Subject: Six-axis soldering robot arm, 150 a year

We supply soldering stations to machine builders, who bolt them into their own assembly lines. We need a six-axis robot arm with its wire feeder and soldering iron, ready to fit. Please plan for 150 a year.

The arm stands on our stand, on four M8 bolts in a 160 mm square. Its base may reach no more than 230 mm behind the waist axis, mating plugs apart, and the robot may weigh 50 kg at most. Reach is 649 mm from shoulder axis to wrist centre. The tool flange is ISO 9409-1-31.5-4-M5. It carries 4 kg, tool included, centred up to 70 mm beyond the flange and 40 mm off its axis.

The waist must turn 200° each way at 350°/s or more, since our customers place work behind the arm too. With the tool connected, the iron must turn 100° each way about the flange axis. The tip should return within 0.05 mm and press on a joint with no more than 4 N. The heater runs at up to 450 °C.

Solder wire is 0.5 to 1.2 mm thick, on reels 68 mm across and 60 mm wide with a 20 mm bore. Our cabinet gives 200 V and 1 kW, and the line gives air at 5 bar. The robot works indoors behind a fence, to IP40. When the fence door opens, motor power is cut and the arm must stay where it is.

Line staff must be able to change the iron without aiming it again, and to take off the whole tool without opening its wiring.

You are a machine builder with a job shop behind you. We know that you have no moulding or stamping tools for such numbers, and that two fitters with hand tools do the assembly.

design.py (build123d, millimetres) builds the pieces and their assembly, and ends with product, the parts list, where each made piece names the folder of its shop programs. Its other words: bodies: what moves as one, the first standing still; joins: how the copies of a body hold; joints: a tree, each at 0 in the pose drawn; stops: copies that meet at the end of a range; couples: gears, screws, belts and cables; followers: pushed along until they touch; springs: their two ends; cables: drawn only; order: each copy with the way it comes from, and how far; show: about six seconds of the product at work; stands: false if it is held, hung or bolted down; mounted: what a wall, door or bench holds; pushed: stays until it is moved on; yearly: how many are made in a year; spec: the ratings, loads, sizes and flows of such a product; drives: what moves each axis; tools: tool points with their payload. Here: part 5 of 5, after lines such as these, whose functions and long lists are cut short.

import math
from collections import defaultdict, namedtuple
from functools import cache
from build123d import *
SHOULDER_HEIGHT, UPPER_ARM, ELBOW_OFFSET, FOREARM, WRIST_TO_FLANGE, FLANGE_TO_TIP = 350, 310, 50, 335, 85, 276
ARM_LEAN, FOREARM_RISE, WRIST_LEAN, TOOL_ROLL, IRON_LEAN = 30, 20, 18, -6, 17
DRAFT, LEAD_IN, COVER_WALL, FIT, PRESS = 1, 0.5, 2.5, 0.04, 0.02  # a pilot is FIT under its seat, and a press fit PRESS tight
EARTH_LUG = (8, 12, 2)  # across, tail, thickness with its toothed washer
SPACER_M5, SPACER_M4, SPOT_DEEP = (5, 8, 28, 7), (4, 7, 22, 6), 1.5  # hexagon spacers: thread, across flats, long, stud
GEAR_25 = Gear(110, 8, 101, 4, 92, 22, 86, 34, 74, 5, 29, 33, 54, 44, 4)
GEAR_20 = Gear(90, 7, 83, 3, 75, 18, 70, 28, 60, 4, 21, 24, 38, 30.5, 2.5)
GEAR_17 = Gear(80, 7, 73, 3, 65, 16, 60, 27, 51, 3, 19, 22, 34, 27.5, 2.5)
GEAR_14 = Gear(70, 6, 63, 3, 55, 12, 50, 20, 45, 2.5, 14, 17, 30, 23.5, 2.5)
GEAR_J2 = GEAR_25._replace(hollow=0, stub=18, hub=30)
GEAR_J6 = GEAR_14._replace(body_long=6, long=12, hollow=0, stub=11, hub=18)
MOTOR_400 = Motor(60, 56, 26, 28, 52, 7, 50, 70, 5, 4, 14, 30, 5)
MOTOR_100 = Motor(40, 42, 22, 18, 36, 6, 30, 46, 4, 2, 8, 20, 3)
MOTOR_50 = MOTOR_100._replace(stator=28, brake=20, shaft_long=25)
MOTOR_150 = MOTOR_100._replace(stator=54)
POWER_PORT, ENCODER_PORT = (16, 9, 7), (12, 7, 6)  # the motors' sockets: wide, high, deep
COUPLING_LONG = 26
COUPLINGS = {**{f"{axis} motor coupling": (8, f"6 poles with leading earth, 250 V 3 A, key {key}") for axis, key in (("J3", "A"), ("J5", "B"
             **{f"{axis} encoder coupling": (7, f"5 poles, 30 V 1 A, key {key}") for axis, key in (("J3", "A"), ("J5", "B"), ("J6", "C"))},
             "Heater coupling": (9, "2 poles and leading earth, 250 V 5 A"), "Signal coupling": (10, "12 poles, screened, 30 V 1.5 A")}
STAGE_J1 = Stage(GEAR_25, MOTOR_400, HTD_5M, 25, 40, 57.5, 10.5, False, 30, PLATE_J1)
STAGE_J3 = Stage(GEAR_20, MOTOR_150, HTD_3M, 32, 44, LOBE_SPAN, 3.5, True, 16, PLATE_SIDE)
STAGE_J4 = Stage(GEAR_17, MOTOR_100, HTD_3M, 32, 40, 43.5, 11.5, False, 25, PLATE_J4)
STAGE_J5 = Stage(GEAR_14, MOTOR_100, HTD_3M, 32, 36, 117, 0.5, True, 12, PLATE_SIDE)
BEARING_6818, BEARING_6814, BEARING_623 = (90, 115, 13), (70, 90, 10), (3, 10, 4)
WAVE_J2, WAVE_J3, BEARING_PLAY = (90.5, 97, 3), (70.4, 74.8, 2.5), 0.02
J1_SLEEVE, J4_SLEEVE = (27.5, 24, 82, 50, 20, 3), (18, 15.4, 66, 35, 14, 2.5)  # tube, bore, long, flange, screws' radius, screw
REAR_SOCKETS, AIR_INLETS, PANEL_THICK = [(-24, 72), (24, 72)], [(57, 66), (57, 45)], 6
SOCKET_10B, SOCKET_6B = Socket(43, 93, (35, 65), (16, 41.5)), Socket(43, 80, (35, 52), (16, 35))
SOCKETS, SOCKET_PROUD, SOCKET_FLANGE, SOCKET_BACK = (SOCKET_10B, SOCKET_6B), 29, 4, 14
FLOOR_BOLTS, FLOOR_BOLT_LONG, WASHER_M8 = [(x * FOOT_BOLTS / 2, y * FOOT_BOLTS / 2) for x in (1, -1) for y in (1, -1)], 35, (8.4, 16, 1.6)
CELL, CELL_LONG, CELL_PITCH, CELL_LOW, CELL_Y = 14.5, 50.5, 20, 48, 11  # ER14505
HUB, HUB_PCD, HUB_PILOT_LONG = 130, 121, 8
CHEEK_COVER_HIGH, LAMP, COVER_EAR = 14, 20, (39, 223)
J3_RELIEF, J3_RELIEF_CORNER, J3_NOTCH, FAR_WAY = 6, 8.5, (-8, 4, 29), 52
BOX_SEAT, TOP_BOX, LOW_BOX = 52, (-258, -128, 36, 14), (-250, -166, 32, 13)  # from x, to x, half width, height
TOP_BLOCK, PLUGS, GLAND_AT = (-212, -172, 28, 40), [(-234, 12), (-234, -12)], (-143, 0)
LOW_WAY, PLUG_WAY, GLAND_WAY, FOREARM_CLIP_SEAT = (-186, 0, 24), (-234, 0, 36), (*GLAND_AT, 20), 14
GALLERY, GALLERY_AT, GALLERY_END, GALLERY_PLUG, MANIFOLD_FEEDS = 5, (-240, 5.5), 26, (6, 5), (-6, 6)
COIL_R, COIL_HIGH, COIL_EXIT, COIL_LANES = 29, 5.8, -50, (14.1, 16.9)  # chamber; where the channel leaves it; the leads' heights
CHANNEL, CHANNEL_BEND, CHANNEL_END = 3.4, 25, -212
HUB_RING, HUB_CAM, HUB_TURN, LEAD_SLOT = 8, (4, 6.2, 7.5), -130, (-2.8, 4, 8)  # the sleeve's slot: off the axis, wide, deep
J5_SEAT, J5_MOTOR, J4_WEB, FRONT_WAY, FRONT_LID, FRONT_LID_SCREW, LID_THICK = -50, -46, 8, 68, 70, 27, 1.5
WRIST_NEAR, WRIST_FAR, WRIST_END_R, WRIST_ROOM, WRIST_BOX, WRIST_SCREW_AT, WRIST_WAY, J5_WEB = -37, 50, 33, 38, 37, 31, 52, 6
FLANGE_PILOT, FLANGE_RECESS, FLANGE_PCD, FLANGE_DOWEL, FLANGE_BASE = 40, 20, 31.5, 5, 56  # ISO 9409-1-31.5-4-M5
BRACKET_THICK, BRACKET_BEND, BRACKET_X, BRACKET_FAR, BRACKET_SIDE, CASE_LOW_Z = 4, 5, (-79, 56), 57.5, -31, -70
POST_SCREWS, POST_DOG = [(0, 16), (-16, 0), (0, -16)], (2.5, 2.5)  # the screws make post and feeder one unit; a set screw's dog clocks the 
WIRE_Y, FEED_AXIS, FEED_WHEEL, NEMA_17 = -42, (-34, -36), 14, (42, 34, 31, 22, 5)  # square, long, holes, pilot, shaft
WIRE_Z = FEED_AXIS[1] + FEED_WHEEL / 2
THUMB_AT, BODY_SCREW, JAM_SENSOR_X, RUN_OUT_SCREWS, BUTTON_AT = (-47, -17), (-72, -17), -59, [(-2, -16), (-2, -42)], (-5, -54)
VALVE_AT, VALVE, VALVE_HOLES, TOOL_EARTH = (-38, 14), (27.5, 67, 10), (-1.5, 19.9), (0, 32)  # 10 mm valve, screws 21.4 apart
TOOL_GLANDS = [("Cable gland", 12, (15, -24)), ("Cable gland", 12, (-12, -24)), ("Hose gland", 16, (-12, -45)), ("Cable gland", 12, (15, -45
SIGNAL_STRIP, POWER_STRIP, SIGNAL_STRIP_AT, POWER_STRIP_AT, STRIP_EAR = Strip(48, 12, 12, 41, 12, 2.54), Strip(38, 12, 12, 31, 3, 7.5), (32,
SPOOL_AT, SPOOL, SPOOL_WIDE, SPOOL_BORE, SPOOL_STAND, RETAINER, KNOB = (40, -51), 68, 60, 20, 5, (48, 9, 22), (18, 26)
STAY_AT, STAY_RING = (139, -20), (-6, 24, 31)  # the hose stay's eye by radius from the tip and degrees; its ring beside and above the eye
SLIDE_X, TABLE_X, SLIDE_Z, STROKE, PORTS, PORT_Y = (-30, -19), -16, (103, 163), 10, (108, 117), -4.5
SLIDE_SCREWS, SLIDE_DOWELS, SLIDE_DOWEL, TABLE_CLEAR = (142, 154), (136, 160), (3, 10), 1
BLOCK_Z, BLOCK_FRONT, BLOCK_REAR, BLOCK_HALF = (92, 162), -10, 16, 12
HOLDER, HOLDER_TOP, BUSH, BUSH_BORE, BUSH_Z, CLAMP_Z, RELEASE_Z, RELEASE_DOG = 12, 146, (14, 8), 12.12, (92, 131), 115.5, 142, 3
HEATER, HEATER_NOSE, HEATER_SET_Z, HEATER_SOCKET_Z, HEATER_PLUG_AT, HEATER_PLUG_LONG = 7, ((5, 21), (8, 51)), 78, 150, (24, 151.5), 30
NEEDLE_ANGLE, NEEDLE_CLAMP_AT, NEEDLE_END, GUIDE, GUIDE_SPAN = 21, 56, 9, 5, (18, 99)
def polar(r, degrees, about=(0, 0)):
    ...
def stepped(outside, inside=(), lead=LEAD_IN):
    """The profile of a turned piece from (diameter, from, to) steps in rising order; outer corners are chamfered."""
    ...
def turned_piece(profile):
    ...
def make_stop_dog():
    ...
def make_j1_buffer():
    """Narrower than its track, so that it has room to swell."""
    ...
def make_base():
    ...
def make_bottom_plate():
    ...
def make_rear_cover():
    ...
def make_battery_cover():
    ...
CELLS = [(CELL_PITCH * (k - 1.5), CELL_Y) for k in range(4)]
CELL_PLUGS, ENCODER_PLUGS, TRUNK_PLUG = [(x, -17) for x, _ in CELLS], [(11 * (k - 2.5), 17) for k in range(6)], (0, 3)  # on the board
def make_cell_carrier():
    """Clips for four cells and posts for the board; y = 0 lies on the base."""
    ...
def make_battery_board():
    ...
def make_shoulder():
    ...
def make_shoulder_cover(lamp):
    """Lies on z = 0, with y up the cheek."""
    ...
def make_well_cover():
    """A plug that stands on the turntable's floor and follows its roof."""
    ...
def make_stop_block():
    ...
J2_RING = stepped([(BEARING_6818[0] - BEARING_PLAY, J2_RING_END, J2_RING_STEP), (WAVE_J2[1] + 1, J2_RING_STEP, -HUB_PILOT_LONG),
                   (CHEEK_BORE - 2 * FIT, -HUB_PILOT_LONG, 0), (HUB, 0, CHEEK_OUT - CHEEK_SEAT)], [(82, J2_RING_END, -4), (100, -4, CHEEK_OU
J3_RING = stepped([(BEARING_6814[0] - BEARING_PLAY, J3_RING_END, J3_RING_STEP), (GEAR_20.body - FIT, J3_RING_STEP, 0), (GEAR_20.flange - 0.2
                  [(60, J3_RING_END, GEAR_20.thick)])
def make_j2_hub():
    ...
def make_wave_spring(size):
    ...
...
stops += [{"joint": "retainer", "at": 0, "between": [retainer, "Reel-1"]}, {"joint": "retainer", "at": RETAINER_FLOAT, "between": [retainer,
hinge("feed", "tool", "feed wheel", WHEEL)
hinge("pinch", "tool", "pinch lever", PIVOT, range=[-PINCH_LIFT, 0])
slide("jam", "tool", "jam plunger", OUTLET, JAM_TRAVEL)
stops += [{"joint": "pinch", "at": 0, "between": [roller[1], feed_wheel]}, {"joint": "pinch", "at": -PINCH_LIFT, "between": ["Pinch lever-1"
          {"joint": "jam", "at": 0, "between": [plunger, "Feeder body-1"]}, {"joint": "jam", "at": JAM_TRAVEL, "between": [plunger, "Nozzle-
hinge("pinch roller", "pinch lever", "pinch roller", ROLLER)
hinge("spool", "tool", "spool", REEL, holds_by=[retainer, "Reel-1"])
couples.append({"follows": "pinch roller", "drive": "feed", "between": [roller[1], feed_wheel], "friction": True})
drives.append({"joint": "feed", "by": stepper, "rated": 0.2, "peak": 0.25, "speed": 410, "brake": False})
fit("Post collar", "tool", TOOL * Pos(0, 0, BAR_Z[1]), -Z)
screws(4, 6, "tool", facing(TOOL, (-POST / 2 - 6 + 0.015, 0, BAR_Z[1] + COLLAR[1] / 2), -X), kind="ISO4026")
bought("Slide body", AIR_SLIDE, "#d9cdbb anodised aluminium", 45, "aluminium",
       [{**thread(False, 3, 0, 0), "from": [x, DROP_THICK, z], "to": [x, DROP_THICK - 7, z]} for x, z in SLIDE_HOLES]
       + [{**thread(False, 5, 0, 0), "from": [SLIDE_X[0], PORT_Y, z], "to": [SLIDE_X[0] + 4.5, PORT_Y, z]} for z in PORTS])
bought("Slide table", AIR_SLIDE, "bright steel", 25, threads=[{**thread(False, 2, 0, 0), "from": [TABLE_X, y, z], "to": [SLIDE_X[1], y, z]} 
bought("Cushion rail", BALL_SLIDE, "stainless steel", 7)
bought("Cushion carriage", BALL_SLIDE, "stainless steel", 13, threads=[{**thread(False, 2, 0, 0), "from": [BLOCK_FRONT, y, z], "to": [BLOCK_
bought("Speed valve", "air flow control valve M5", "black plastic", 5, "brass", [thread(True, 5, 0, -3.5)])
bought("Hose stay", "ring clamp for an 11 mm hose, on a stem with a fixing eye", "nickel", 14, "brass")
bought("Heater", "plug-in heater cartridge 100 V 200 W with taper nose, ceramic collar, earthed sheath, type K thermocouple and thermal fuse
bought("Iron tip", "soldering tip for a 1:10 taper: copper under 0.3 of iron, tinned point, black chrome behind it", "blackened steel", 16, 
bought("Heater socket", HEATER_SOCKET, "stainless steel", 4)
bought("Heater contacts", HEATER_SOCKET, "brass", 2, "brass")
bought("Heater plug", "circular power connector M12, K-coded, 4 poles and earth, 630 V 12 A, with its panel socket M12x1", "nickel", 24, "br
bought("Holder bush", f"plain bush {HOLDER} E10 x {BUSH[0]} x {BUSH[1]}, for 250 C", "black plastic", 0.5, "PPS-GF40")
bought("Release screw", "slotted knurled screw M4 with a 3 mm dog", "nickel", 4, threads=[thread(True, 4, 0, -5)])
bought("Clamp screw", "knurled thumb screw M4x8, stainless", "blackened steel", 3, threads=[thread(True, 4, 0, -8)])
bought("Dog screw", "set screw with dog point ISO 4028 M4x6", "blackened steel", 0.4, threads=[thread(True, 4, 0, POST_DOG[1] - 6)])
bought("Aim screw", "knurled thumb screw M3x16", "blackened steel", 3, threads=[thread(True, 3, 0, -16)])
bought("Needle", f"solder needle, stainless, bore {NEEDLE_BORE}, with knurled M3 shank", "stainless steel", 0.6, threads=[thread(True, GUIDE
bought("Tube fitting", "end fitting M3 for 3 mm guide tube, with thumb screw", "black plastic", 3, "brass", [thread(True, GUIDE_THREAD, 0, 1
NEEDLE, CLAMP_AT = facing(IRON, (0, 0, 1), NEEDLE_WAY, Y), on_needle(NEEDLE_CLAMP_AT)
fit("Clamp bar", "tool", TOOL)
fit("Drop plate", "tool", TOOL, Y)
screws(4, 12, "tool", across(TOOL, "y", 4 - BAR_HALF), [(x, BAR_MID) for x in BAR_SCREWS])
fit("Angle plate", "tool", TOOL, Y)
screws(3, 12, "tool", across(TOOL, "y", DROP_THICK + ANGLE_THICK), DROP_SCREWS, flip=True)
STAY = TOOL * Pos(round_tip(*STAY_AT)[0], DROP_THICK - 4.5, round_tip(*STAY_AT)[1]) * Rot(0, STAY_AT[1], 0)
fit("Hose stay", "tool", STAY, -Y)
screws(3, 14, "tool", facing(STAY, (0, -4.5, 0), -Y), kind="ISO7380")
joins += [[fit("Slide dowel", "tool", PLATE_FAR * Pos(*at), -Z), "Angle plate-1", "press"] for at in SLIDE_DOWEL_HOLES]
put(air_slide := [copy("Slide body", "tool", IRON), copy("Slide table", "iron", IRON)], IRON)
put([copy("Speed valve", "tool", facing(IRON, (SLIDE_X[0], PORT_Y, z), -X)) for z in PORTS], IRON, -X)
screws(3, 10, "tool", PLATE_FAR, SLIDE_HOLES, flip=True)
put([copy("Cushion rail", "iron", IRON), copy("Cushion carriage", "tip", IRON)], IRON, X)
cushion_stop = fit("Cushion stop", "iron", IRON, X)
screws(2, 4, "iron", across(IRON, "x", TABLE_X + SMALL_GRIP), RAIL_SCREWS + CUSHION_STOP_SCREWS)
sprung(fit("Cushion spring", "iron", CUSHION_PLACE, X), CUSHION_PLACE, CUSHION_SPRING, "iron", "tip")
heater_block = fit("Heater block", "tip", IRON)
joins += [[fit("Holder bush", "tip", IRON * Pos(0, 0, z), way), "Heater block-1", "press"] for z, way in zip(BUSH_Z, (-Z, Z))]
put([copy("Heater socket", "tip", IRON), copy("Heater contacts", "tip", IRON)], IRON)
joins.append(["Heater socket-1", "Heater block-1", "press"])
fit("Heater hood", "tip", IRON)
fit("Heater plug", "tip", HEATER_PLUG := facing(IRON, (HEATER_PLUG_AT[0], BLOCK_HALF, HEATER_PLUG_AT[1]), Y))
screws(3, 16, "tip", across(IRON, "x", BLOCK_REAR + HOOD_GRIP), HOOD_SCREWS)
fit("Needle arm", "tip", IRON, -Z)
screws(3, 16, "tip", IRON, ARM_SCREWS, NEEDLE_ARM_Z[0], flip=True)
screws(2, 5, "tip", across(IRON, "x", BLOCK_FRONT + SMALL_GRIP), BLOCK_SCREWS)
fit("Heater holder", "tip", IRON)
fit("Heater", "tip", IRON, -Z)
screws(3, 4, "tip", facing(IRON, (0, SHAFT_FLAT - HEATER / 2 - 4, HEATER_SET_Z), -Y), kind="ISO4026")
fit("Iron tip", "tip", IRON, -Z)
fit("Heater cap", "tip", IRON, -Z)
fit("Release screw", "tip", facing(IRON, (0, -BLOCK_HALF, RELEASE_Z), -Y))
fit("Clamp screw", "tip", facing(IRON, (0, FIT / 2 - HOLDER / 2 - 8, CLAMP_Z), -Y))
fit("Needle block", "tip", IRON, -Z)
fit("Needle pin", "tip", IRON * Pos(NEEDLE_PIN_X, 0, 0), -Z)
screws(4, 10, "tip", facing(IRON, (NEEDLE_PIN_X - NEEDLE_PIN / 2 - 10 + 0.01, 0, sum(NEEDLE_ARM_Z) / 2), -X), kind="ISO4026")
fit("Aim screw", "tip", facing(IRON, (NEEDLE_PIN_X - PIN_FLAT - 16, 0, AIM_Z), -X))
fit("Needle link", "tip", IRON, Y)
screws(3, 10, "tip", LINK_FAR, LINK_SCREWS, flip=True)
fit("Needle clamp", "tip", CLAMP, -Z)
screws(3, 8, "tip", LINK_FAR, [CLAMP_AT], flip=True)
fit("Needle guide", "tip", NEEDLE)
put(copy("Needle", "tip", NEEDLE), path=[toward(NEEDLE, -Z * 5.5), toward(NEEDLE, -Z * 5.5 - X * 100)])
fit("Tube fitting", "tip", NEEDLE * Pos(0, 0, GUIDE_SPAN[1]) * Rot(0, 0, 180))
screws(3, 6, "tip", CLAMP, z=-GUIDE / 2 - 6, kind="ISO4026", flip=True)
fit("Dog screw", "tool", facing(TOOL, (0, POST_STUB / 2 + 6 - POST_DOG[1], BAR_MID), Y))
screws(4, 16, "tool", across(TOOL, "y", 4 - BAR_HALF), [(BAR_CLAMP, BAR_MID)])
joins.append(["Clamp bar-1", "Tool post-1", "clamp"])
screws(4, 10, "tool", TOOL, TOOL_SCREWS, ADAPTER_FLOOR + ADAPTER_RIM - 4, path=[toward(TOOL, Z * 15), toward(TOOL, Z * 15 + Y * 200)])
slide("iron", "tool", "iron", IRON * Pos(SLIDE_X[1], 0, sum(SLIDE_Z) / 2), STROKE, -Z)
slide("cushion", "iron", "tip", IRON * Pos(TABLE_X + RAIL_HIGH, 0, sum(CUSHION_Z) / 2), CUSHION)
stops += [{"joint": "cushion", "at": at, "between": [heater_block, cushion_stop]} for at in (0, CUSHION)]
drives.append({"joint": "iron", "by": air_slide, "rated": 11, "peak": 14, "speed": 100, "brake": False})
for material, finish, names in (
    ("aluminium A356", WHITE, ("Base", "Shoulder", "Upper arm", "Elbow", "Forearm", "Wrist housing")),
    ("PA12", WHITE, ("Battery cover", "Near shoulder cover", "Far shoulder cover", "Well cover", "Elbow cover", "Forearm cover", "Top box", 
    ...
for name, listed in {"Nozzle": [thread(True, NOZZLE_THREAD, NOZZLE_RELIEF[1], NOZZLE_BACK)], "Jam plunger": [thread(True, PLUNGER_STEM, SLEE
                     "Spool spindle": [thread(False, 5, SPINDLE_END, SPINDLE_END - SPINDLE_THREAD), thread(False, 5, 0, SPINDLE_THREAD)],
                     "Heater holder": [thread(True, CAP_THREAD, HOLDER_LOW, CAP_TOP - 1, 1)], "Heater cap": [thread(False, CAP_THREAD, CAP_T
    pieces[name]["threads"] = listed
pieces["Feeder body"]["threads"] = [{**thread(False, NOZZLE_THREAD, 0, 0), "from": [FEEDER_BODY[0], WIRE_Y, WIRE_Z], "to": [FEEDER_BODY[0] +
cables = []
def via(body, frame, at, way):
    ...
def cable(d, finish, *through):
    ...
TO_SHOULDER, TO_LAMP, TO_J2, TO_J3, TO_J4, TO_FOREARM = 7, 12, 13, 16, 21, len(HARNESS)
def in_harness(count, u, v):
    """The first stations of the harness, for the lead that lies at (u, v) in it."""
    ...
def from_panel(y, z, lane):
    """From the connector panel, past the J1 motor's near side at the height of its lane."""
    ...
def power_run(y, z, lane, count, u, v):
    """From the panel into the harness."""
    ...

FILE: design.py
def from_board(k):
    return [via("base", BOARD_PLACE, (*ENCODER_PLUGS[k], 8), (0, 1, 0.2)), via("base", WORLD, (k * 2.5 - 6, 88, 119), (0, -0.5, -1)), via("base", WORLD, (k * 2.5 - 6, 70, 108), (0, -1, -0.1))]


def encoder_run(k, count, u, v):
    """From the battery board round the slack loop into the harness."""
    return [*from_board(k), via("base", WORLD, (-40, 56, 94 + 2.5 * k), (-1, -0.5, 0)), via("base", WORLD, (-76, 0, 94 + 2.5 * k), (0, -1, 0)),
            via("base", WORLD, (-60 + u / 2, -28, 106 + 2 * k), (1, 0, 0.6)), *in_harness(count, u, v)]


def into(axis, socket):
    """Into a motor's power socket (0) or encoder socket (1)."""
    body, place = ports[axis][socket]
    return [via(body, place, ((POWER_PORT, ENCODER_PORT)[socket][2] - 1, 0, 0), (-1, 0, 0)), via(body, place, (0, 0, 0), (-1, 0, 0))]


def coupled(d, finish, before, name, after):
    """A lead in two lengths, with a coupling between them."""
    body, place = couplings[name]
    cable(d, finish, *before, via(body, place, (0, 0, 0), (0, 0, 1)))
    cable(d, finish, via(body, place, (0, 0, COUPLING_LONG), (0, 0, 1)), *after)


def side_run(k):
    """From the hand hole along the belt guard's channel, round the coil, through the J5 sleeve, and across one flank of the J6 motor."""
    lane, side, bend, gap = COIL_LANES[k], 1 - 2 * k, 9, J5_SEAT + GEAR_14.long + J5_WEB + 2
    flat = lambda body, frame, at, heading: via(body, frame, (*at, lane), (*polar(1, heading), 0))
    turned_on = HUB_TURN + WRIST_LEAN - FOREARM_RISE
    coil = [flat("forearm", FOREARM_SIDE, polar(r, turned_on + angle, J5_AXIS), turned_on + angle - 92) for r, angle in ((26.3, 400), (25.3, 360), (24.4, 315), (23.5, 270), (22.5, 225), (21.5, 180), (21, 135), (21, 90))]
    curl = (9.5 - 1.5 * k, LEAD_SLOT[0] + 10)
    cam = [flat("wrist", LEAD_HUB, polar(10, angle, curl), angle - 90) for angle in (45, 0, -45, -90)]
    z = -1.6 * side
    return [flat("forearm", FOREARM_SIDE, (-167 - bend - 2 * k, ELBOW_OFFSET - 5 - 10 * k), 180), flat("forearm", FOREARM_SIDE, (CHANNEL_END, CHANNEL_AT), 180),
            flat("forearm", FOREARM_SIDE, (CHANNEL_CENTRE[0], CHANNEL_AT), 180), flat("forearm", FOREARM_SIDE, polar(COIL_OUT, COIL_EXIT, J5_AXIS), COIL_EXIT - 90), *coil, *cam,
            via("wrist", LEAD_HUB, (0.2 - 2.8 * k, LEAD_SLOT[0], lane - bend - k), (0, 0, -1)),
            via("wrist", WRIST, (0, gap - bend, z), (0, 1, 0)), via("wrist", WRIST, (side * bend, gap, z), (side, 0, 0)), via("wrist", WRIST, (side * 19, gap, z), (side, 0, 0)),
            via("wrist", WRIST, (side * 29, gap + 10, z), (0, 1, 0))]


def over_far_way(along, back):
    """Up the front of the far way, and over the harness into a coupling at its back."""
    side, at = FAR_WAY / 2 - 7, lambda *place, way: via("upper arm", WAY_MOUTH, place, way)
    return [at(along, side, -20, way=Z), at(along, side, -2, way=Z), at(along + 1, side - 11, 9, way=-Y), at(along + back, 11 - side, 9, way=-Y)]


def behind_j3(along, *up):
    """From a coupling across the back of the J3 encoder, and down the motor's front."""
    return [via("upper arm", WAY_MOUTH, (along, -7, -40), Y), via("upper arm", WAY_MOUTH, (along, 18, -40), Y), *(via("upper arm", WAY_MOUTH, at, -Z) for at in up)]


def to_tool_plug(k):
    """Up through the way under the sockets."""
    x, y = PLUGS[k]
    return [via("forearm", TOP, (x, y, -4), (0, 0, 1)), via("forearm", TOP, (x, y, TOP_BOX[3] - 8), (0, 0, 1))]


POWER, SIGNAL = "orange rubber", "grey rubber"
(POWER_Y, _), (SIGNAL_Y, _) = REAR_SOCKETS
cable(4, POWER, *from_panel(POWER_Y, 44, 54), via("base", WORLD, (4, -16, 50), (0, 1, 0)), *into("J1", 0))
cable(4, POWER, *power_run(POWER_Y, 52, 63, TO_J2, -7.4, -3), via("upper arm", UPPER, (22, -68, 24), (0.4, 1, -0.2)), via("upper arm", UPPER, (37, -44, 16), (0.5, 0.8, -0.8)), *into("J2", 0))
coupled(3, POWER, power_run(POWER_Y, 58, 67, TO_J3, -7.2, 3) + over_far_way(6, -1), "J3 motor coupling", [*behind_j3(2, (4, 31, -53), (0, 31, -77)), *into("J3", 0)])
cable(3, POWER, *power_run(POWER_Y, 64, 71, TO_J4, 7.2, 3), via("elbow", ELBOW, (20, 40, 4), (1, -0.5, 0.2)), *into("J4", 0))
coupled(3, POWER, power_run(POWER_Y, 70, 75, TO_FOREARM, -4.1, 3), "J5 motor coupling",
        [via("forearm", ELBOW, (-175.5, 35.5, 56), -X), via("forearm", ELBOW, (-186, 25, 56), -Y), via("forearm", ELBOW, (-186, 19, 55), (0, -1, -0.3)), *into("J5", 0)])
coupled(3, POWER, power_run(POWER_Y, 76, 79, TO_FOREARM, 4.1, 3), "J6 motor coupling",
        [*side_run(0), via("wrist", WRIST, (28, 18, 2), (-0.1, 1, 0.1)), via("wrist", WRIST, (14, 34, 4), (-1, 0, 0)), *into("J6", 0)])
coupled(3, "black rubber", [*power_run(POWER_Y, 82, 83, TO_FOREARM, -3.7, -3.1), via("forearm", ELBOW, (-173, -19, 57), (-0.4, -0.1, 1))], "Heater coupling", to_tool_plug(1))
cable(2.4, SIGNAL, *from_board(0), via("base", WORLD, (10, 48, 70), (0.2, -0.3, -1)), via("base", WORLD, (12, 14, 24), (0, -1, -0.3)), *into("J1", 1))
cable(2.4, SIGNAL, *encoder_run(1, TO_J2, 6.2, -3), via("upper arm", UPPER, (24, -82, 8), (1, 0.3, -0.4)), via("upper arm", UPPER, (36, -70, 2), (0, 1, -0.2)), *into("J2", 1))
coupled(2.4, SIGNAL, encoder_run(2, TO_J3, -6.2, 0) + over_far_way(0, -2), "J3 encoder coupling", [*behind_j3(-4, (-3, 28, -50), (-1, 28, -58)), *into("J3", 1)])
cable(2.4, SIGNAL, *encoder_run(3, TO_J4, 3.5, -3), via("elbow", ELBOW, (20, 40, 9), (1, -0.4, 0.2)), via("elbow", ELBOW, (42, 32, 9), (1, -0.2, 0)), *into("J4", 1))
coupled(2.4, SIGNAL, encoder_run(4, TO_FOREARM, -3.6, -0.1), "J5 encoder coupling", [via("forearm", ELBOW, (-175, 33, 41), (-1, 0, 0.2)), *into("J5", 1)])
coupled(2.4, SIGNAL, encoder_run(5, TO_FOREARM, 3.6, -0.1), "J6 encoder coupling",
        [*side_run(1), via("wrist", WRIST, (-25, 16, 16), (0.2, 1, 0.4)), via("wrist", WRIST, (-11, 30, 21), (1, 0, 0.2)), *into("J6", 1)])
cable(5, SIGNAL, via("base", PANEL, (SIGNAL_Y, 93, -SOCKET_BACK), (0, 0, -1)), via("base", WORLD, (98, 37, 100), (-1, 0, 0)), via("base", WORLD, (30, 42, 104), (-1, 0.2, 0.1)), via("base", WORLD, (0, 86, 118), (0, 1, 0.3)),
      via("base", BOARD_PLACE, (*TRUNK_PLUG, 10), (0, -1, -0.1)))
for side, finish in ((1, "red rubber"), (-1, "black rubber")):
    cable(1.2, finish, *power_run(SIGNAL_Y, 86 + side, 94 + side, TO_LAMP, 7.1 + 0.7 * side, 0),
          via("shoulder", LAMP_PLACE, (8 + side, -22, -17), (-0.2, 1, -0.2)), via("shoulder", LAMP_PLACE, (4 * side, 0, -12), (0, 0.3, 1)))
coupled(5, SIGNAL, [*power_run(SIGNAL_Y, 76, 88, TO_FOREARM, 0, 2.4), via("forearm", ELBOW, (-170, -13, 61), (-0.55, 0.4, 0.9))], "Signal coupling", to_tool_plug(0))


def under_forearm(k, way):
    """From a stud of the manifold up through the lower way (1), or back (-1)."""
    return [*(via("forearm", AIR_FEEDS[k], (0, 0, z), (0, 0, way)) for z in (3, 16)), via("forearm", LOW, (LOW_WAY[0] - 2, MANIFOLD_FEEDS[k], 0), (way, 0, -way))][::way]


cable(4, "blue rubber", *power_run(*AIR_INLETS[0], 58.5, TO_FOREARM, 0, -2.6), via("forearm", ELBOW, (-180, -6, 18), (-0.4, 0.1, -1)), *under_forearm(1, -1))
for (x, y), at in zip(CELLS, CELL_PLUGS):
    plus, minus = (via("base", BOARD_PLACE, (at[0] + side, at[1], 8), (0, -1, -0.3)) for side in (-2, 2))
    cable(1, "red rubber", via("base", CARRIER, (x, y, CELL_LOW + CELL_LONG), (0, 0, 1)), plus)
    cable(1, "black rubber", via("base", CARRIER, (x, y, CELL_LOW), (0, 0.6, -1)), via("base", CARRIER, (x, y + 10, CELL_LOW + 4), (0, 0, 1)), via("base", CARRIER, (x, y + 10, CELL_LOW + CELL_LONG), (0, 0, 1)), minus)

cable(4, "blue rubber", *under_forearm(0, 1), via("forearm", ELBOW, (-172, 9, 18), (1, 0.2, 0.5)), via("forearm", ELBOW, (-147, 13, 46), (0.2, 0, 1)),
      via("forearm", ELBOW, (GLAND_AT[0], 0, 88), (0, 0, 1)), via("forearm", TOP, (*GLAND_AT, TOP_BOX[3] - 6), (0, 0, 1)))
EARTH, LUG_END = "#9ac21e rubber", (EARTH_LUG[1] - 1, 0, EARTH_LUG[2])
for y in (POWER_Y, SIGNAL_Y):
    cable(2, EARTH, via("base", PANEL, (y - 10, 94, -SOCKET_BACK), (0, 0, -1)), via("base", BASE_LUG, LUG_END, (-0.6, 0, -1)))
cable(2, EARTH, via("base", BASE_LUG, LUG_END, (0.6, 0, 1)), via("base", WORLD, (112, -42, 114), (0, 0.3, -1)), *power_run(POWER_Y, 0, 99, TO_SHOULDER, 9.5, 0)[1:],
      via("shoulder", WORLD, (18, 12, 232), (1, 1.2, 0)), via("shoulder", SHOULDER_LUG, LUG_END, (0.2, 0, -1)))

# The tool's lines loop over the forearm, come down behind the wrist, and are gripped in the bracket's glands. To take the tool off, the two plugs are
# unscrewed and the air tube is pulled from its stud on the manifold.
AT_GLAND = lambda k, y, way=-1: via("tool", BRACKET_TAB, (*TOOL_GLANDS[k][2], -y), (0, 0, -way))
IN_CASE = lambda k: AT_GLAND(k, -9)
PLUG_TOP = TOP_BOX[3] + PLUG_LONG + 15
# The two cables hang in a bight on the far side of the forearm, which pays out as J5 and J6 turn
cable(6, "black rubber", via("forearm", TOP, (*PLUGS[0], PLUG_TOP), (0, 0, 1)), via("forearm", ELBOW, (-217, 43, 203), (0.2, 1, -0.1)), via("forearm", ELBOW, (-212, 62, 199), (0.35, 1, -0.3)),
      via("forearm", ELBOW, (-192, 106, 94), (-0.6, 0.5, -1)), via("tool", TOOL, (37, CASE_FAR + 79, 0), (-0.7, -1, -0.9)), AT_GLAND(0, 13), IN_CASE(0))
cable(6, "black rubber", via("forearm", TOP, (*PLUGS[1], PLUG_TOP), (0, 0, 1)), via("forearm", ELBOW, (-234, 15, 200), (0, 1, -0.1)), via("forearm", ELBOW, (-221, 52, 157), (0.4, 0.4, -1)),
      via("forearm", ELBOW, (-208, 99, 94), (-0.2, 1, -1)), via("tool", TOOL, (13, CASE_FAR + 70, -2), (-0.7, -1, -0.5)), AT_GLAND(1, 13), IN_CASE(1))
cable(9, "black rubber", via("forearm", TOP, (*GLAND_AT, TOP_BOX[3] - 6), (0, 0, 1)), via("forearm", TOP, (*GLAND_AT, TOP_BOX[3] + 14), (0, 0, 1)), via("forearm", ELBOW, (-141, 2, 180), (-0.2, 0.1, 1)),
      via("forearm", ELBOW, (-205, 22, 220), (-1, 0.4, -0.2)), via("forearm", ELBOW, (-245, 57, 137), (0, 0.2, -1)), via("forearm", ELBOW, (-270, 78, 66), (-1, 0.4, -1.2)),
      via("tool", TOOL, (-6, CASE_FAR + 58, 8), (0, 0, -1)), AT_GLAND(2, 13), IN_CASE(2))
cable(11, "black rubber", via("tool", TOOL, (*HOSE_WAY, CASE_LOW_Z + COVER_WALL), (0, 0, -1)), via("tool", TOOL, (*HOSE_WAY, CASE_LOW_Z - 2), (0, 0, -1)), via("tool", STAY, (0, STAY_RING[0], STAY_RING[2]), (0, 0, -1)))
for z, side in zip(PORTS, (-1, 1)):
    cable(4, "clear plastic", via("tool", STAY, (2.1 * side, STAY_RING[0], STAY_RING[2]), (0, 0, -1)), via("tool", STAY, (2.1 * side, STAY_RING[0], STAY_RING[1]), (0, 0, -1)),
          via("tool", TOOL, (-24, -26, -147 + 4 * side), (1, -0.1, -0.3)), via("tool", IRON, (SLIDE_X[0] - 5, PORT_Y - 4, z), (0, 1, 0)))
cable(4, "black rubber", via("tip", HEATER_PLUG, (0, 0, HEATER_PLUG_LONG), (0, 0, 1)), via("tip", HEATER_PLUG, (10, -4, HEATER_PLUG_LONG + 34), (0.5, -0.5, 1)), via("tool", TOOL, (54, 102, -70), (-0.8, 0, 1)), AT_GLAND(3, 13), IN_CASE(3))
for k, (across_, up) in enumerate(((-2, 0), (0, 0), (2, 0), (-1, 2), (1, 2))):
    cable(1.4, "white rubber", via("tip", IRON, (BUSH[0] / 2, across_, HEATER_SOCKET_Z + 2 + 2 * up), (1, 0, 0)), via("tip", IRON, (BLOCK_REAR - 1, across_ - 0.5, HEATER_SOCKET_Z + 2 + 2 * up), (1, -0.3, 0)),
          via("tip", HEATER_PLUG, (-across_, 1 - 2 * up, -6), (0, 0, 1)))


def on_strip(k, pole, way=-1):
    """Into an entry of the signal terminals (0) or the power terminals (1), or out of it."""
    strip, place = ((SIGNAL_STRIP, SIGNAL_TERMINALS), (POWER_STRIP, POWER_TERMINALS))[k]
    return via("tool", place, (*strip_poles(strip)[pole], strip.high), (0, 0, way))


cable(4, SIGNAL, IN_CASE(0), via("tool", TOOL, (21, 27, -31), (0.45, -1, -0.1)), on_strip(0, 19))
cable(3, "black rubber", IN_CASE(1), via("tool", TOOL, (0, 36, -27), (1, 0, -0.3)), via("tool", TOOL, (19, 35, -32), (1, 0, 0.2)), on_strip(1, 2))
cable(3, "black rubber", IN_CASE(3), via("tool", TOOL, (27, 37, -42), (1, 0, 0.4)), on_strip(1, 5))
cable(2, "green rubber", IN_CASE(3), via("tool", TOOL, (27, 26, -40), (0.7, -0.8, 0.6)), on_strip(0, 22))
cable(2, EARTH, on_strip(1, 1, 1), via("tool", TOOL, (17, 41.5, -19.5), (-1, 0, 0)), via("tool", TOOL_LUG, LUG_END, (0, 0, -1)))
cable(4, "blue rubber", IN_CASE(2), via("tool", TOOL, (-7, 29, -31), (0.25, -0.6, 1)), via("tool", VALVE_PLACE, (VALVE[0] / 2, sum(VALVE_PORTS) / 2, -VALVE[2] / 2), (-1, 0, 0)))
for y, side in zip(VALVE_PORTS, (-2, 2)):
    cable(4, "clear plastic", via("tool", VALVE_PLACE, (-VALVE[0] / 2, y, -VALVE[2] / 2), (-1, 0, 0)), via("tool", TOOL, (HOSE_WAY[0], 17 + side, -30), (0, -0.4, -1)),
          via("tool", TOOL, (HOSE_WAY[0], HOSE_WAY[1] + side, CASE_LOW_Z + COVER_WALL), (0, 0, -1)))
cable(2, SIGNAL, on_strip(0, 16, 1), via("tool", TOOL, (10, 21, -38), (-1, 0, 0)), via("tool", TOOL, (-40, 18, -26), (-1, -0.3, 0.2)), via("tool", TOOL, (-64, -2, -16), (0, -1, 0.4)),
      via("tool", VALVE_PLACE, (-VALVE[0] / 2, 6 - VALVE[1] / 2, -VALVE[2] / 2), (1, 0, 0)))
cable(3, SIGNAL, on_strip(0, 12, 1), via("tool", TOOL, (10, 19, -44), (-1, 0.3, 0)), via("tool", TOOL, (-22, 21, -38), (-1, 0, 0.4)), via("tool", FEED, (0, 8, -NEMA_17[1]), (0, 0, 1)))
cable(2, SIGNAL, on_strip(0, 8, 1), via("tool", TOOL, (10, 18, -50), (-1, 0.3, 0)), via("tool", TOOL, (-45, 16, -40), (-1, -0.2, 0.3)), via("tool", TOOL, (JAM_SENSOR_X, 0, WIRE_Z), (0, -1, 0)),
      via("tool", TOOL, (JAM_SENSOR_X, BRACKET_SIDE + 15, WIRE_Z), (0, -1, 0)))
cable(2, SIGNAL, on_strip(0, 4, 1), via("tool", TOOL, (14, -12, -50), (-1, 0, -0.5)), via("tool", SIDE, (*BUTTON_AT, -9), (0, 0, 1)))
cable(2, SIGNAL, on_strip(0, 1, 1), via("tool", TOOL, (14, -15, WIRE_Z + 1), (-1, -0.2, 0)), via("tool", TOOL, (RUN_OUT_SCREWS[0][0], BRACKET_SIDE, WIRE_Z + 2), (0, -1, 0)))
cable(3, "white plastic", *(via("jam plunger", OUTLET, (0, 0, SLEEVE_AT + z), (0, 0, 1)) for z in (8, 19)), via("tool", TOOL, (-164, -40, -42), (-1, 0.1, -0.5)), via("tool", TOOL, (-207, -26, -108), (-0.1, 0.2, -1)),
      via("tool", TOOL, (-180, -16, -154), (0.8, 0.2, -0.7)), via("tip", NEEDLE, (0, 0, GUIDE_SPAN[1] + 12), (0, 0, -1)))
cable(0.8, "bright tin", via("spool", REEL, (0, SPOOL / 2 - 2.5, 8), (-1, -0.1, 0)), via("tool", TOOL, (RUN_OUT_SCREWS[0][0], WIRE_Y, WIRE_Z), (-1, 0, 0)), via("tool", OUTLET, (0, 0, SLEEVE_AT + 8), (0, 0, 1)))


def copies(name, piece):
    return [place * piece for place in places[name]]


if __name__ == "__main__":
    assembly = Compound(children=[
        *copies("Base", make_base()),  # Base
        *copies("Reducer 25 flexspline", make_gear_housing(GEAR_25)),  # Reducer 25 flexspline
        *copies("Reducer 25 output", make_gear_output(GEAR_25)),  # Reducer 25 output
        *copies("Reducer 25 wave generator", make_wave_generator(GEAR_25)),  # Reducer 25 wave generator
        *copies("J1 large pulley", make_large_pulley(STAGE_J1)),  # J1 large pulley
        *copies("Spacer M5x28", make_spacer(SPACER_M5)),  # Spacer M5x28
        *copies("Spacer M4x22", make_spacer(SPACER_M4)),  # Spacer M4x22
        *copies("Harness clip", make_harness_clip()),  # Harness clip
        *copies("J1 motor plate", make_motor_plate(STAGE_J1)),  # J1 motor plate
        *copies("Servo 400 W stator", make_stator(MOTOR_400)),  # Servo 400 W stator
        *copies("Servo 400 W rotor", make_rotor(MOTOR_400)),  # Servo 400 W rotor
        *copies("Servo 400 W brake", make_brake(MOTOR_400)),  # Servo 400 W brake
        *copies("Servo 400 W encoder", make_encoder(MOTOR_400)),  # Servo 400 W encoder
        *copies("Motor pulley 5M", make_small_pulley(STAGE_J1)),  # Motor pulley 5M
        *copies("J1 belt", make_belt(STAGE_J1)),  # J1 belt
        *copies("Stop dog", make_stop_dog()),  # Stop dog
        *copies("J1 buffer", make_j1_buffer()),  # J1 buffer
        *copies("Shoulder", make_shoulder()),  # Shoulder
        *copies("J1 cable sleeve", make_sleeve(J1_SLEEVE)),  # J1 cable sleeve
        *copies("Earth lug", make_earth_lug()),  # Earth lug
        *copies("Well cover", make_well_cover()),  # Well cover
        *copies("Stop block", make_stop_block()),  # Stop block
        *copies("Upper arm", make_upper_arm()),  # Upper arm
        *copies("Bearing 6818 inner ring", make_inner_ring(BEARING_6818)),  # Bearing 6818 inner ring
        *copies("Bearing 6818 outer ring", make_outer_ring(BEARING_6818)),  # Bearing 6818 outer ring
        *copies("Reducer 25 direct flexspline", make_gear_housing(GEAR_J2)),  # Reducer 25 direct flexspline
        *copies("Reducer 25 direct output", make_gear_output(GEAR_J2)),  # Reducer 25 direct output
        *copies("Reducer 25 direct wave generator", make_direct_wave_generator(GEAR_J2, MOTOR_400, J2_SHAFT_END)),  # Reducer 25 direct wave generator
        *copies("J2 hub", make_j2_hub()),  # J2 hub
        *copies("J2 support ring", make_support_ring(J2_RING, HUB_PCD, 4)),  # J2 support ring
        *copies("J2 wave spring", make_wave_spring(WAVE_J2)),  # J2 wave spring
        *copies("Elbow", make_elbow()),  # Elbow
        *copies("Bearing 6814 inner ring", make_inner_ring(BEARING_6814)),  # Bearing 6814 inner ring
        *copies("Bearing 6814 outer ring", make_outer_ring(BEARING_6814)),  # Bearing 6814 outer ring
        *copies("Reducer 20 flexspline", make_gear_housing(GEAR_20)),  # Reducer 20 flexspline
        *copies("Reducer 20 output", make_gear_output(GEAR_20)),  # Reducer 20 output
        *copies("Reducer 20 wave generator", make_wave_generator(GEAR_20)),  # Reducer 20 wave generator
        *copies("J3 support ring", make_support_ring(J3_RING, GEAR_20.pcd, 3)),  # J3 support ring
        *copies("J3 wave spring", make_wave_spring(WAVE_J3)),  # J3 wave spring
        *copies("J3 stop pin", make_j3_stop()),  # J3 stop pin
        *copies("J3 buffer", make_j3_buffer()),  # J3 buffer
        *copies("J3 large pulley", make_large_pulley(STAGE_J3)),  # J3 large pulley
        *copies("Side motor plate", make_motor_plate(STAGE_J3)),  # Side motor plate
        *copies("Servo 150 W stator", make_stator(MOTOR_150)),  # Servo 150 W stator
        *copies("Servo 150 W rotor", make_rotor(MOTOR_150)),  # Servo 150 W rotor
        *copies("Servo 150 W brake", make_brake(MOTOR_150)),  # Servo 150 W brake
        *copies("Servo 150 W encoder", make_encoder(MOTOR_150)),  # Servo 150 W encoder
        *copies("Servo 100 W stator", make_stator(MOTOR_100)),  # Servo 100 W stator
        *copies("Servo 100 W rotor", make_rotor(MOTOR_100)),  # Servo 100 W rotor
        *copies("Servo 100 W brake", make_brake(MOTOR_100)),  # Servo 100 W brake
        *copies("Servo 100 W encoder", make_encoder(MOTOR_100)),  # Servo 100 W encoder
        *copies("Motor pulley 3M", make_small_pulley(STAGE_J3)),  # Motor pulley 3M
        *copies("J3 belt", make_belt(STAGE_J3)),  # J3 belt
        *copies("Reducer 17 flexspline", make_gear_housing(GEAR_17)),  # Reducer 17 flexspline
        *copies("Reducer 17 output", make_gear_output(GEAR_17)),  # Reducer 17 output
        *copies("Reducer 17 wave generator", make_wave_generator(GEAR_17)),  # Reducer 17 wave generator

        *copies("J4 large pulley", make_large_pulley(STAGE_J4)),  # J4 large pulley
        *copies("J4 motor plate", make_motor_plate(STAGE_J4)),  # J4 motor plate
        *copies("J4 belt", make_belt(STAGE_J4)),  # J4 belt
        *copies("Forearm", make_forearm()),  # Forearm
        *copies("J4 cable sleeve", make_sleeve(J4_SLEEVE)),  # J4 cable sleeve
        *copies("Front lid", make_front_lid()),  # Front lid
        *copies("Reducer 14 flexspline", make_gear_housing(GEAR_14)),  # Reducer 14 flexspline
        *copies("Reducer 14 output", make_gear_output(GEAR_14)),  # Reducer 14 output
        *copies("Reducer 14 wave generator", make_wave_generator(GEAR_14)),  # Reducer 14 wave generator
        *copies("J5 large pulley", make_large_pulley(STAGE_J5)),  # J5 large pulley
        *copies("J5 belt", make_belt(STAGE_J5)),  # J5 belt
        *copies("J5 belt guard", make_belt_guard()),  # J5 belt guard
        *copies("J5 cable sleeve", make_j5_sleeve()),  # J5 cable sleeve
        *copies("J5 lead hub", make_lead_hub()),  # J5 lead hub
        *copies("J3 motor coupling", make_coupling(COUPLINGS["J3 motor coupling"][0])),  # J3 motor coupling
        *copies("J3 encoder coupling", make_coupling(COUPLINGS["J3 encoder coupling"][0])),  # J3 encoder coupling
        *copies("J5 motor coupling", make_coupling(COUPLINGS["J5 motor coupling"][0])),  # J5 motor coupling
        *copies("J5 encoder coupling", make_coupling(COUPLINGS["J5 encoder coupling"][0])),  # J5 encoder coupling
        *copies("J6 motor coupling", make_coupling(COUPLINGS["J6 motor coupling"][0])),  # J6 motor coupling
        *copies("J6 encoder coupling", make_coupling(COUPLINGS["J6 encoder coupling"][0])),  # J6 encoder coupling
        *copies("Heater coupling", make_coupling(COUPLINGS["Heater coupling"][0])),  # Heater coupling
        *copies("Signal coupling", make_coupling(COUPLINGS["Signal coupling"][0])),  # Signal coupling
        *copies("Wrist housing", make_wrist()),  # Wrist housing
        *copies("Gear case", make_gear_case()),  # Gear case
        *copies("Servo 50 W stator", make_stator(MOTOR_50)),  # Servo 50 W stator
        *copies("Servo 50 W rotor", make_rotor(MOTOR_50)),  # Servo 50 W rotor
        *copies("Servo 50 W brake", make_brake(MOTOR_50)),  # Servo 50 W brake
        *copies("Servo 50 W encoder", make_encoder(MOTOR_50)),  # Servo 50 W encoder
        *copies("Reducer 14 direct flexspline", make_gear_housing(GEAR_J6)),  # Reducer 14 direct flexspline
        *copies("Reducer 14 direct output", make_gear_output(GEAR_J6)),  # Reducer 14 direct output
        *copies("Reducer 14 direct wave generator", make_direct_wave_generator(GEAR_J6, MOTOR_50, J6_SHAFT_END)),  # Reducer 14 direct wave generator
        *copies("Tool flange", make_tool_flange()),  # Tool flange
        *copies("Bottom plate", make_bottom_plate()),  # Bottom plate
        *copies("Cell carrier", make_cell_carrier()),  # Cell carrier
        *copies("Battery board", make_battery_board()),  # Battery board
        *copies("Cell", make_fitting((CELL, 0, CELL_LONG))),  # Cell
        *copies("Battery cover", make_battery_cover()),  # Battery cover
        *copies("Rear cover", make_rear_cover()),  # Rear cover
        *copies("Power socket", make_socket(SOCKET_10B)),  # Power socket
        *copies("Signal socket", make_socket(SOCKET_6B)),  # Signal socket
        *copies("Air inlet", make_fitting((10, -14, 0), (14, 0, 12), bore=6)),  # Air inlet
        *copies("Inlet nut", make_nut(13, 10, 4)),  # Inlet nut
        *copies("Nut M4", make_nut(7, 4, 3.2)),  # Nut M4
        *copies("Washer M8", turned_piece(stepped([(WASHER_M8[1], 0, WASHER_M8[2])], [(WASHER_M8[0], 0, WASHER_M8[2])], 0))),  # Washer M8
        *copies("Floor bolt", make_floor_bolt()),  # Floor bolt
        *copies("Near shoulder cover", make_shoulder_cover(True)),  # Near shoulder cover
        *copies("Lamp bezel", turned_piece(stepped([(16, -12, 0), (LAMP, 0, 1.5)], [(0, -12, -2), (10, -2, 1.5)], 0.3))),  # Lamp bezel
        *copies("Lamp lens", make_fitting((10, -2, 2.5))),  # Lamp lens
        *copies("Large panel nut", make_nut(19, 16, 3)),  # Large panel nut
        *copies("Far shoulder cover", make_shoulder_cover(False)),  # Far shoulder cover
        *copies("Elbow cover", make_elbow_cover()),  # Elbow cover
        *copies("Elbow cap", make_elbow_cap()),  # Elbow cap
        *copies("Forearm cover", make_forearm_cover()),  # Forearm cover
        *copies("Wrist lid", make_wrist_lid()),  # Wrist lid
        *copies("Grease nipple", make_fitting((4, -5, 0), (8, 0, 3), (5, 3, 7))),  # Grease nipple
        *copies("Top box", make_top_box()),  # Top box
        *copies("Tool plug", make_fitting(*PLUG_STEPS)),  # Tool plug
        *copies("Tool power plug", make_fitting(*PLUG_STEPS)),  # Tool power plug
        *copies("Tool plug nut", make_fitting(*PLUG_NUT_STEPS)),  # Tool plug nut
        *copies("Tool power plug nut", make_fitting(*PLUG_NUT_STEPS)),  # Tool power plug nut
        *copies("Hose gland", make_fitting((16, -8, 0), (19, 0, 4), (16, 4, 12), bore=9.2)),  # Hose gland
        *copies("Hose gland nut", make_nut(19, 16, 3)),  # Hose gland nut
        *copies("Panel nut", make_nut(15, 12, 3)),  # Panel nut
        *copies("Lower box", make_low_box()),  # Lower box
        *copies("Air manifold", make_air_manifold()),  # Air manifold
        *copies("Gallery plug", make_fitting((GALLERY_PLUG[0], -GALLERY_PLUG[1], 0))),  # Gallery plug
        *copies("Air outlet", make_fitting((5, -4, 0), (9.5, 0, 8), (5, 8, 11), (8, 11, 13))),  # Air outlet
        *copies("Tube stud", turned_piece(stepped([(5, -4, 0), (8, 0, 14)], [(2.5, -4, 3), (4, 3, 14)], 0.2))),  # Tube stud
        *copies("Flange dowel", make_fitting((FLANGE_DOWEL + 0.01, 0, 24))),  # Flange dowel
        *copies("Tool adapter", make_tool_adapter()),  # Tool adapter
        *copies("Clinch nut M4", make_clinch_nut()),  # Clinch nut M4
        *copies("Signal terminals", make_terminal_strip(SIGNAL_STRIP)),  # Signal terminals
        *copies("Power terminals", make_terminal_strip(POWER_STRIP)),  # Power terminals
        *copies("Feeder bracket", make_feeder_bracket()),  # Feeder bracket
        *copies("Tool post", make_tool_post()),  # Tool post
        *copies("Feed stepper", make_stepper()),  # Feed stepper
        *copies("Feed stepper shaft", make_stepper_shaft()),  # Feed stepper shaft
        *copies("Feed wheel", make_feed_wheel()),  # Feed wheel
        *copies("Slide valve", make_valve()),  # Slide valve
        *copies("Feeder body", make_feeder_body()),  # Feeder body
        *copies("Pinch lever", make_pinch_lever()),  # Pinch lever
        *copies("Bearing 623 inner ring", make_inner_ring(BEARING_623)),  # Bearing 623 inner ring
        *copies("Bearing 623 outer ring", make_outer_ring(BEARING_623)),  # Bearing 623 outer ring
        *copies("Shoulder screw", make_fitting((3, -3.5, 0), (4, 0, 4.6), (7, 4.6, 6.6))),  # Shoulder screw
        *copies("Pinch spring", make_spring(PINCH_SPRING)),  # Pinch spring
        *copies("Jam sensor", make_fitting((4, -JAM_REACH, 0), (6, 0, 2.5), (4, 2.5, 15))),  # Jam sensor
        *copies("Run-out sensor", make_run_out_sensor()),  # Run-out sensor
        *copies("Feed button", make_fitting((8, -9, 0), (11, 0, 4), (9, 4, 10))),  # Feed button
        *copies("Button nut", make_nut(11, 8, 2)),  # Button nut
        *copies("Jam plunger", turned_piece(JAM_PLUNGER)),  # Jam plunger
        *copies("Jam spring", make_spring(JAM_SPRING)),  # Jam spring
        *copies("Nozzle", turned_piece(NOZZLE)),  # Nozzle
        *copies("Tube sleeve", turned_piece(TUBE_SLEEVE)),  # Tube sleeve
        *copies("Spool spindle", turned_piece(SPINDLE)),  # Spool spindle
        *copies("Feeder case", make_feeder_case()),  # Feeder case
        *copies("Cable gland", make_fitting((12, -8, 0), (16, 0, 4), (14, 4, 12), bore=6.2)),  # Cable gland
        *copies("Cable gland nut", make_nut(15, 12, 3)),  # Cable gland nut
        *copies("Hose grommet", make_fitting((17, -1.5, 0), (HOSE_WAY_D, 0, COVER_WALL), (17, COVER_WALL, COVER_WALL + 1.5), bore=11.2)),  # Hose grommet
        *copies("Feeder cover", make_feeder_cover()),  # Feeder cover
        *copies("Cover thumb screw", make_fitting((3, -10, 0), (8, 0, 2), (17, 2, 7))),  # Cover thumb screw
        *copies("Reel", make_reel()),  # Reel
        *copies("Solder", make_solder()),  # Solder
        *copies("Spool retainer", make_retainer()),  # Spool retainer
        *copies("Drag spring", make_spring(DRAG_SPRING)),  # Drag spring
        *copies("Spool knob", make_fitting((5, -10, 0), (17, 0, 2), (14, 2, 10), (KNOB[0], 10, KNOB[1]))),  # Spool knob
        *copies("Post collar", make_post_collar()),  # Post collar
        *copies("Clamp bar", make_clamp_bar()),  # Clamp bar
        *copies("Drop plate", make_drop_plate()),  # Drop plate
        *copies("Angle plate", make_angle_plate()),  # Angle plate
        *copies("Hose stay", make_hose_stay()),  # Hose stay
        *copies("Slide dowel", make_fitting((SLIDE_DOWEL[0] + 0.01, 0, SLIDE_DOWEL[1]))),  # Slide dowel
        *copies("Slide body", make_slide_body()),  # Slide body
        *copies("Slide table", make_slide_table()),  # Slide table
        *copies("Speed valve", make_fitting((5, -3.5, 0), (8, 0, 9), (4, 9, 13), (7, 13, 18))),  # Speed valve
        *copies("Heater block", make_heater_block()),  # Heater block
        *copies("Heater hood", make_heater_hood()),  # Heater hood
        *copies("Cushion rail", make_cushion_rail()),  # Cushion rail
        *copies("Cushion carriage", make_cushion_carriage()),  # Cushion carriage
        *copies("Cushion stop", make_cushion_stop()),  # Cushion stop
        *copies("Clamp screw", make_fitting((4, -8, 0), (9, 0, 3))),  # Clamp screw
        *copies("Holder bush", make_fitting((BUSH[0] + 0.04, 0, BUSH[1]), bore=BUSH_BORE)),  # Holder bush
        *copies("Heater socket", turned_piece(stepped([(BUSH[0] + 0.02, HEATER_SOCKET_Z, BLOCK_Z[1])], [(10, HEATER_SOCKET_Z, BLOCK_Z[1] - 3), (0, BLOCK_Z[1] - 3, BLOCK_Z[1])], 0.3))),  # Heater socket
        *copies("Heater contacts", make_fitting((9.9, HOLDER_TOP, HEATER_SOCKET_Z + 4))),  # Heater contacts
        *copies("Heater plug", make_fitting((12, -6, 0), (15, 0, 14), (13, 14, HEATER_PLUG_LONG))),  # Heater plug
        *copies("Release screw", make_fitting((RELEASE_DOG, -8, -5), (4, -5, 0), (14, 0, 3))),  # Release screw
        *copies("Dog screw", make_fitting((POST_DOG[0] - 0.03, -6, POST_DOG[1] - 6), (4, POST_DOG[1] - 6, 0))),  # Dog screw
        *copies("Heater holder", make_heater_holder()),  # Heater holder
        *copies("Cushion spring", make_spring(CUSHION_SPRING)),  # Cushion spring
        *copies("Needle arm", make_needle_arm()),  # Needle arm
        *copies("Needle pin", make_needle_pin()),  # Needle pin
        *copies("Heater", make_heater()),  # Heater
        *copies("Iron tip", turned_piece(IRON_TIP)),  # Iron tip
        *copies("Heater cap", make_heater_cap()),  # Heater cap
        *copies("Needle block", make_needle_block()),  # Needle block
        *copies("Aim screw", make_fitting((3, -16, 0), (4, 0, 7), (7, 7, 13))),  # Aim screw
        *copies("Needle link", make_needle_link()),  # Needle link
        *copies("Needle clamp", make_needle_clamp()),  # Needle clamp
        *copies("Needle guide", turned_piece(NEEDLE_GUIDE)),  # Needle guide
        *copies("Needle", turned_piece(SOLDER_NEEDLE)),  # Needle
        *copies("Tube fitting", make_tube_fitting()),  # Tube fitting
        *copies("Set screw M3x4", make_screw("ISO4026", 3, 4)),  # Set screw M3x4
        *copies("Set screw M3x6", make_screw("ISO4026", 3, 6)),  # Set screw M3x6
        *copies("Set screw M4x6", make_screw("ISO4026", 4, 6)),  # Set screw M4x6
        *copies("Set screw M4x8", make_screw("ISO4026", 4, 8)),  # Set screw M4x8
        *copies("Set screw M4x10", make_screw("ISO4026", 4, 10)),  # Set screw M4x10
        *copies("Set screw M5x4", make_screw("ISO4026", 5, 4)),  # Set screw M5x4
        *copies("Cap screw M2x4", make_screw("ISO4762", 2, 4)),  # Cap screw M2x4
        *copies("Cap screw M2x5", make_screw("ISO4762", 2, 5)),  # Cap screw M2x5
        *copies("Cap screw M2.5x6", make_screw("ISO4762", 2.5, 6)),  # Cap screw M2.5x6
        *copies("Cap screw M2.5x10", make_screw("ISO4762", 2.5, 10)),  # Cap screw M2.5x10
        *copies("Cap screw M2.5x12", make_screw("ISO4762", 2.5, 12)),  # Cap screw M2.5x12
        *copies("Cap screw M2.5x16", make_screw("ISO4762", 2.5, 16)),  # Cap screw M2.5x16
        *copies("Cap screw M2.5x25", make_screw("ISO4762", 2.5, 25)),  # Cap screw M2.5x25
        *copies("Cap screw M3x8", make_screw("ISO4762", 3, 8)),  # Cap screw M3x8
        *copies("Cap screw M3x10", make_screw("ISO4762", 3, 10)),  # Cap screw M3x10
        *copies("Cap screw M3x12", make_screw("ISO4762", 3, 12)),  # Cap screw M3x12
        *copies("Cap screw M3x14", make_screw("ISO4762", 3, 14)),  # Cap screw M3x14
        *copies("Cap screw M3x16", make_screw("ISO4762", 3, 16)),  # Cap screw M3x16
        *copies("Cap screw M4x6", make_screw("ISO4762", 4, 6)),  # Cap screw M4x6
        *copies("Cap screw M4x8", make_screw("ISO4762", 4, 8)),  # Cap screw M4x8
        *copies("Cap screw M4x10", make_screw("ISO4762", 4, 10)),  # Cap screw M4x10
        *copies("Cap screw M4x12", make_screw("ISO4762", 4, 12)),  # Cap screw M4x12
        *copies("Cap screw M4x14", make_screw("ISO4762", 4, 14)),  # Cap screw M4x14
        *copies("Cap screw M4x16", make_screw("ISO4762", 4, 16)),  # Cap screw M4x16
        *copies("Cap screw M4x30", make_screw("ISO4762", 4, 30)),  # Cap screw M4x30
        *copies("Cap screw M5x12", make_screw("ISO4762", 5, 12)),  # Cap screw M5x12
        *copies("Cap screw M5x14", make_screw("ISO4762", 5, 14)),  # Cap screw M5x14
        *copies("Cap screw M5x16", make_screw("ISO4762", 5, 16)),  # Cap screw M5x16
        *copies("Button screw M3x6", make_screw("ISO7380", 3, 6)),  # Button screw M3x6
        *copies("Button screw M3x8", make_screw("ISO7380", 3, 8)),  # Button screw M3x8
        *copies("Button screw M3x14", make_screw("ISO7380", 3, 14)),  # Button screw M3x14
        *copies("Button screw M4x10", make_screw("ISO7380", 4, 10)),  # Button screw M4x10
        *copies("Button screw M5x10", make_screw("ISO7380", 5, 10)),  # Button screw M5x10
        *copies("Tapping screw 2.9x9.5", make_screw("TAPPING", 2.9, 9.5)),  # Tapping screw 2.9x9.5
        *copies("Tapping screw 2.9x13", make_screw("TAPPING", 2.9, 13)),  # Tapping screw 2.9x13
    ])

product = {
    "name": "Six-axis soldering robot",
    "yearly": 150,
    "pieces": pieces,
    "bodies": dict(bodies),
    "joins": joins,
    "joints": sorted(joints, key=lambda joint: list(bodies).index(joint["on"])),
    "couples": couples,
    "drives": drives,
    "springs": springs,
    "stops": stops,
    "followers": [{"joint": "stop dog", "between": [dog, "Shoulder-1"], "pushed": True}],
    "tools": [{"on": "Tool flange-1", "at": point(FLANGE, 0, 0, 0), "payload_kg": 4}],
    "cables": cables,
    "order": order,
    "stands": False,
    "mounted": ["Base-1", *floor_bolts],
    "show": [
        {"move": {"J1": -35, "J2": -50, "J3": 12, "J5": 20}, "seconds": 1.5},
        {"move": {"J2": -68, "J3": 18, "J5": 32}, "seconds": 0.7},
        {"move": {"iron": STROKE, "cushion": 1.5, "feed": 200, "spool": 45}, "seconds": 0.7},
        {"move": {"iron": 0, "cushion": 0, "J2": -55, "J5": 22}, "seconds": 0.5},
        {"move": {"J1": 35, "J2": -66, "J3": 22, "J4": 25, "J5": 35, "J6": 90}, "seconds": 1.4},
        {"move": {"iron": STROKE, "cushion": 1.5, "feed": 400, "spool": 90}, "seconds": 0.7},
        {"move": {"J1": 0, "J2": 0, "J3": 0, "J4": 0, "J5": 0, "J6": 0, "iron": 0, "cushion": 0}, "seconds": 1.5},
    ],
    # The links have no vents: the motors shed their heat through the castings.
    "spec": {"grams": 43500, "volts": 200, "watts": 1000, "ip": 40, "hot": {"Heater-1": 450}, "mates": [["Base-1", "holes 160"], ["Tool flange-1", "PCD 31.5"]],
             "flows": [{"of": "air", "bar": 5, "in": point(AIR_FEEDS[0], 0, 0, -5), "out": point(AIR_FEEDS[1], 0, 0, -5), "bore": 2}]},
}
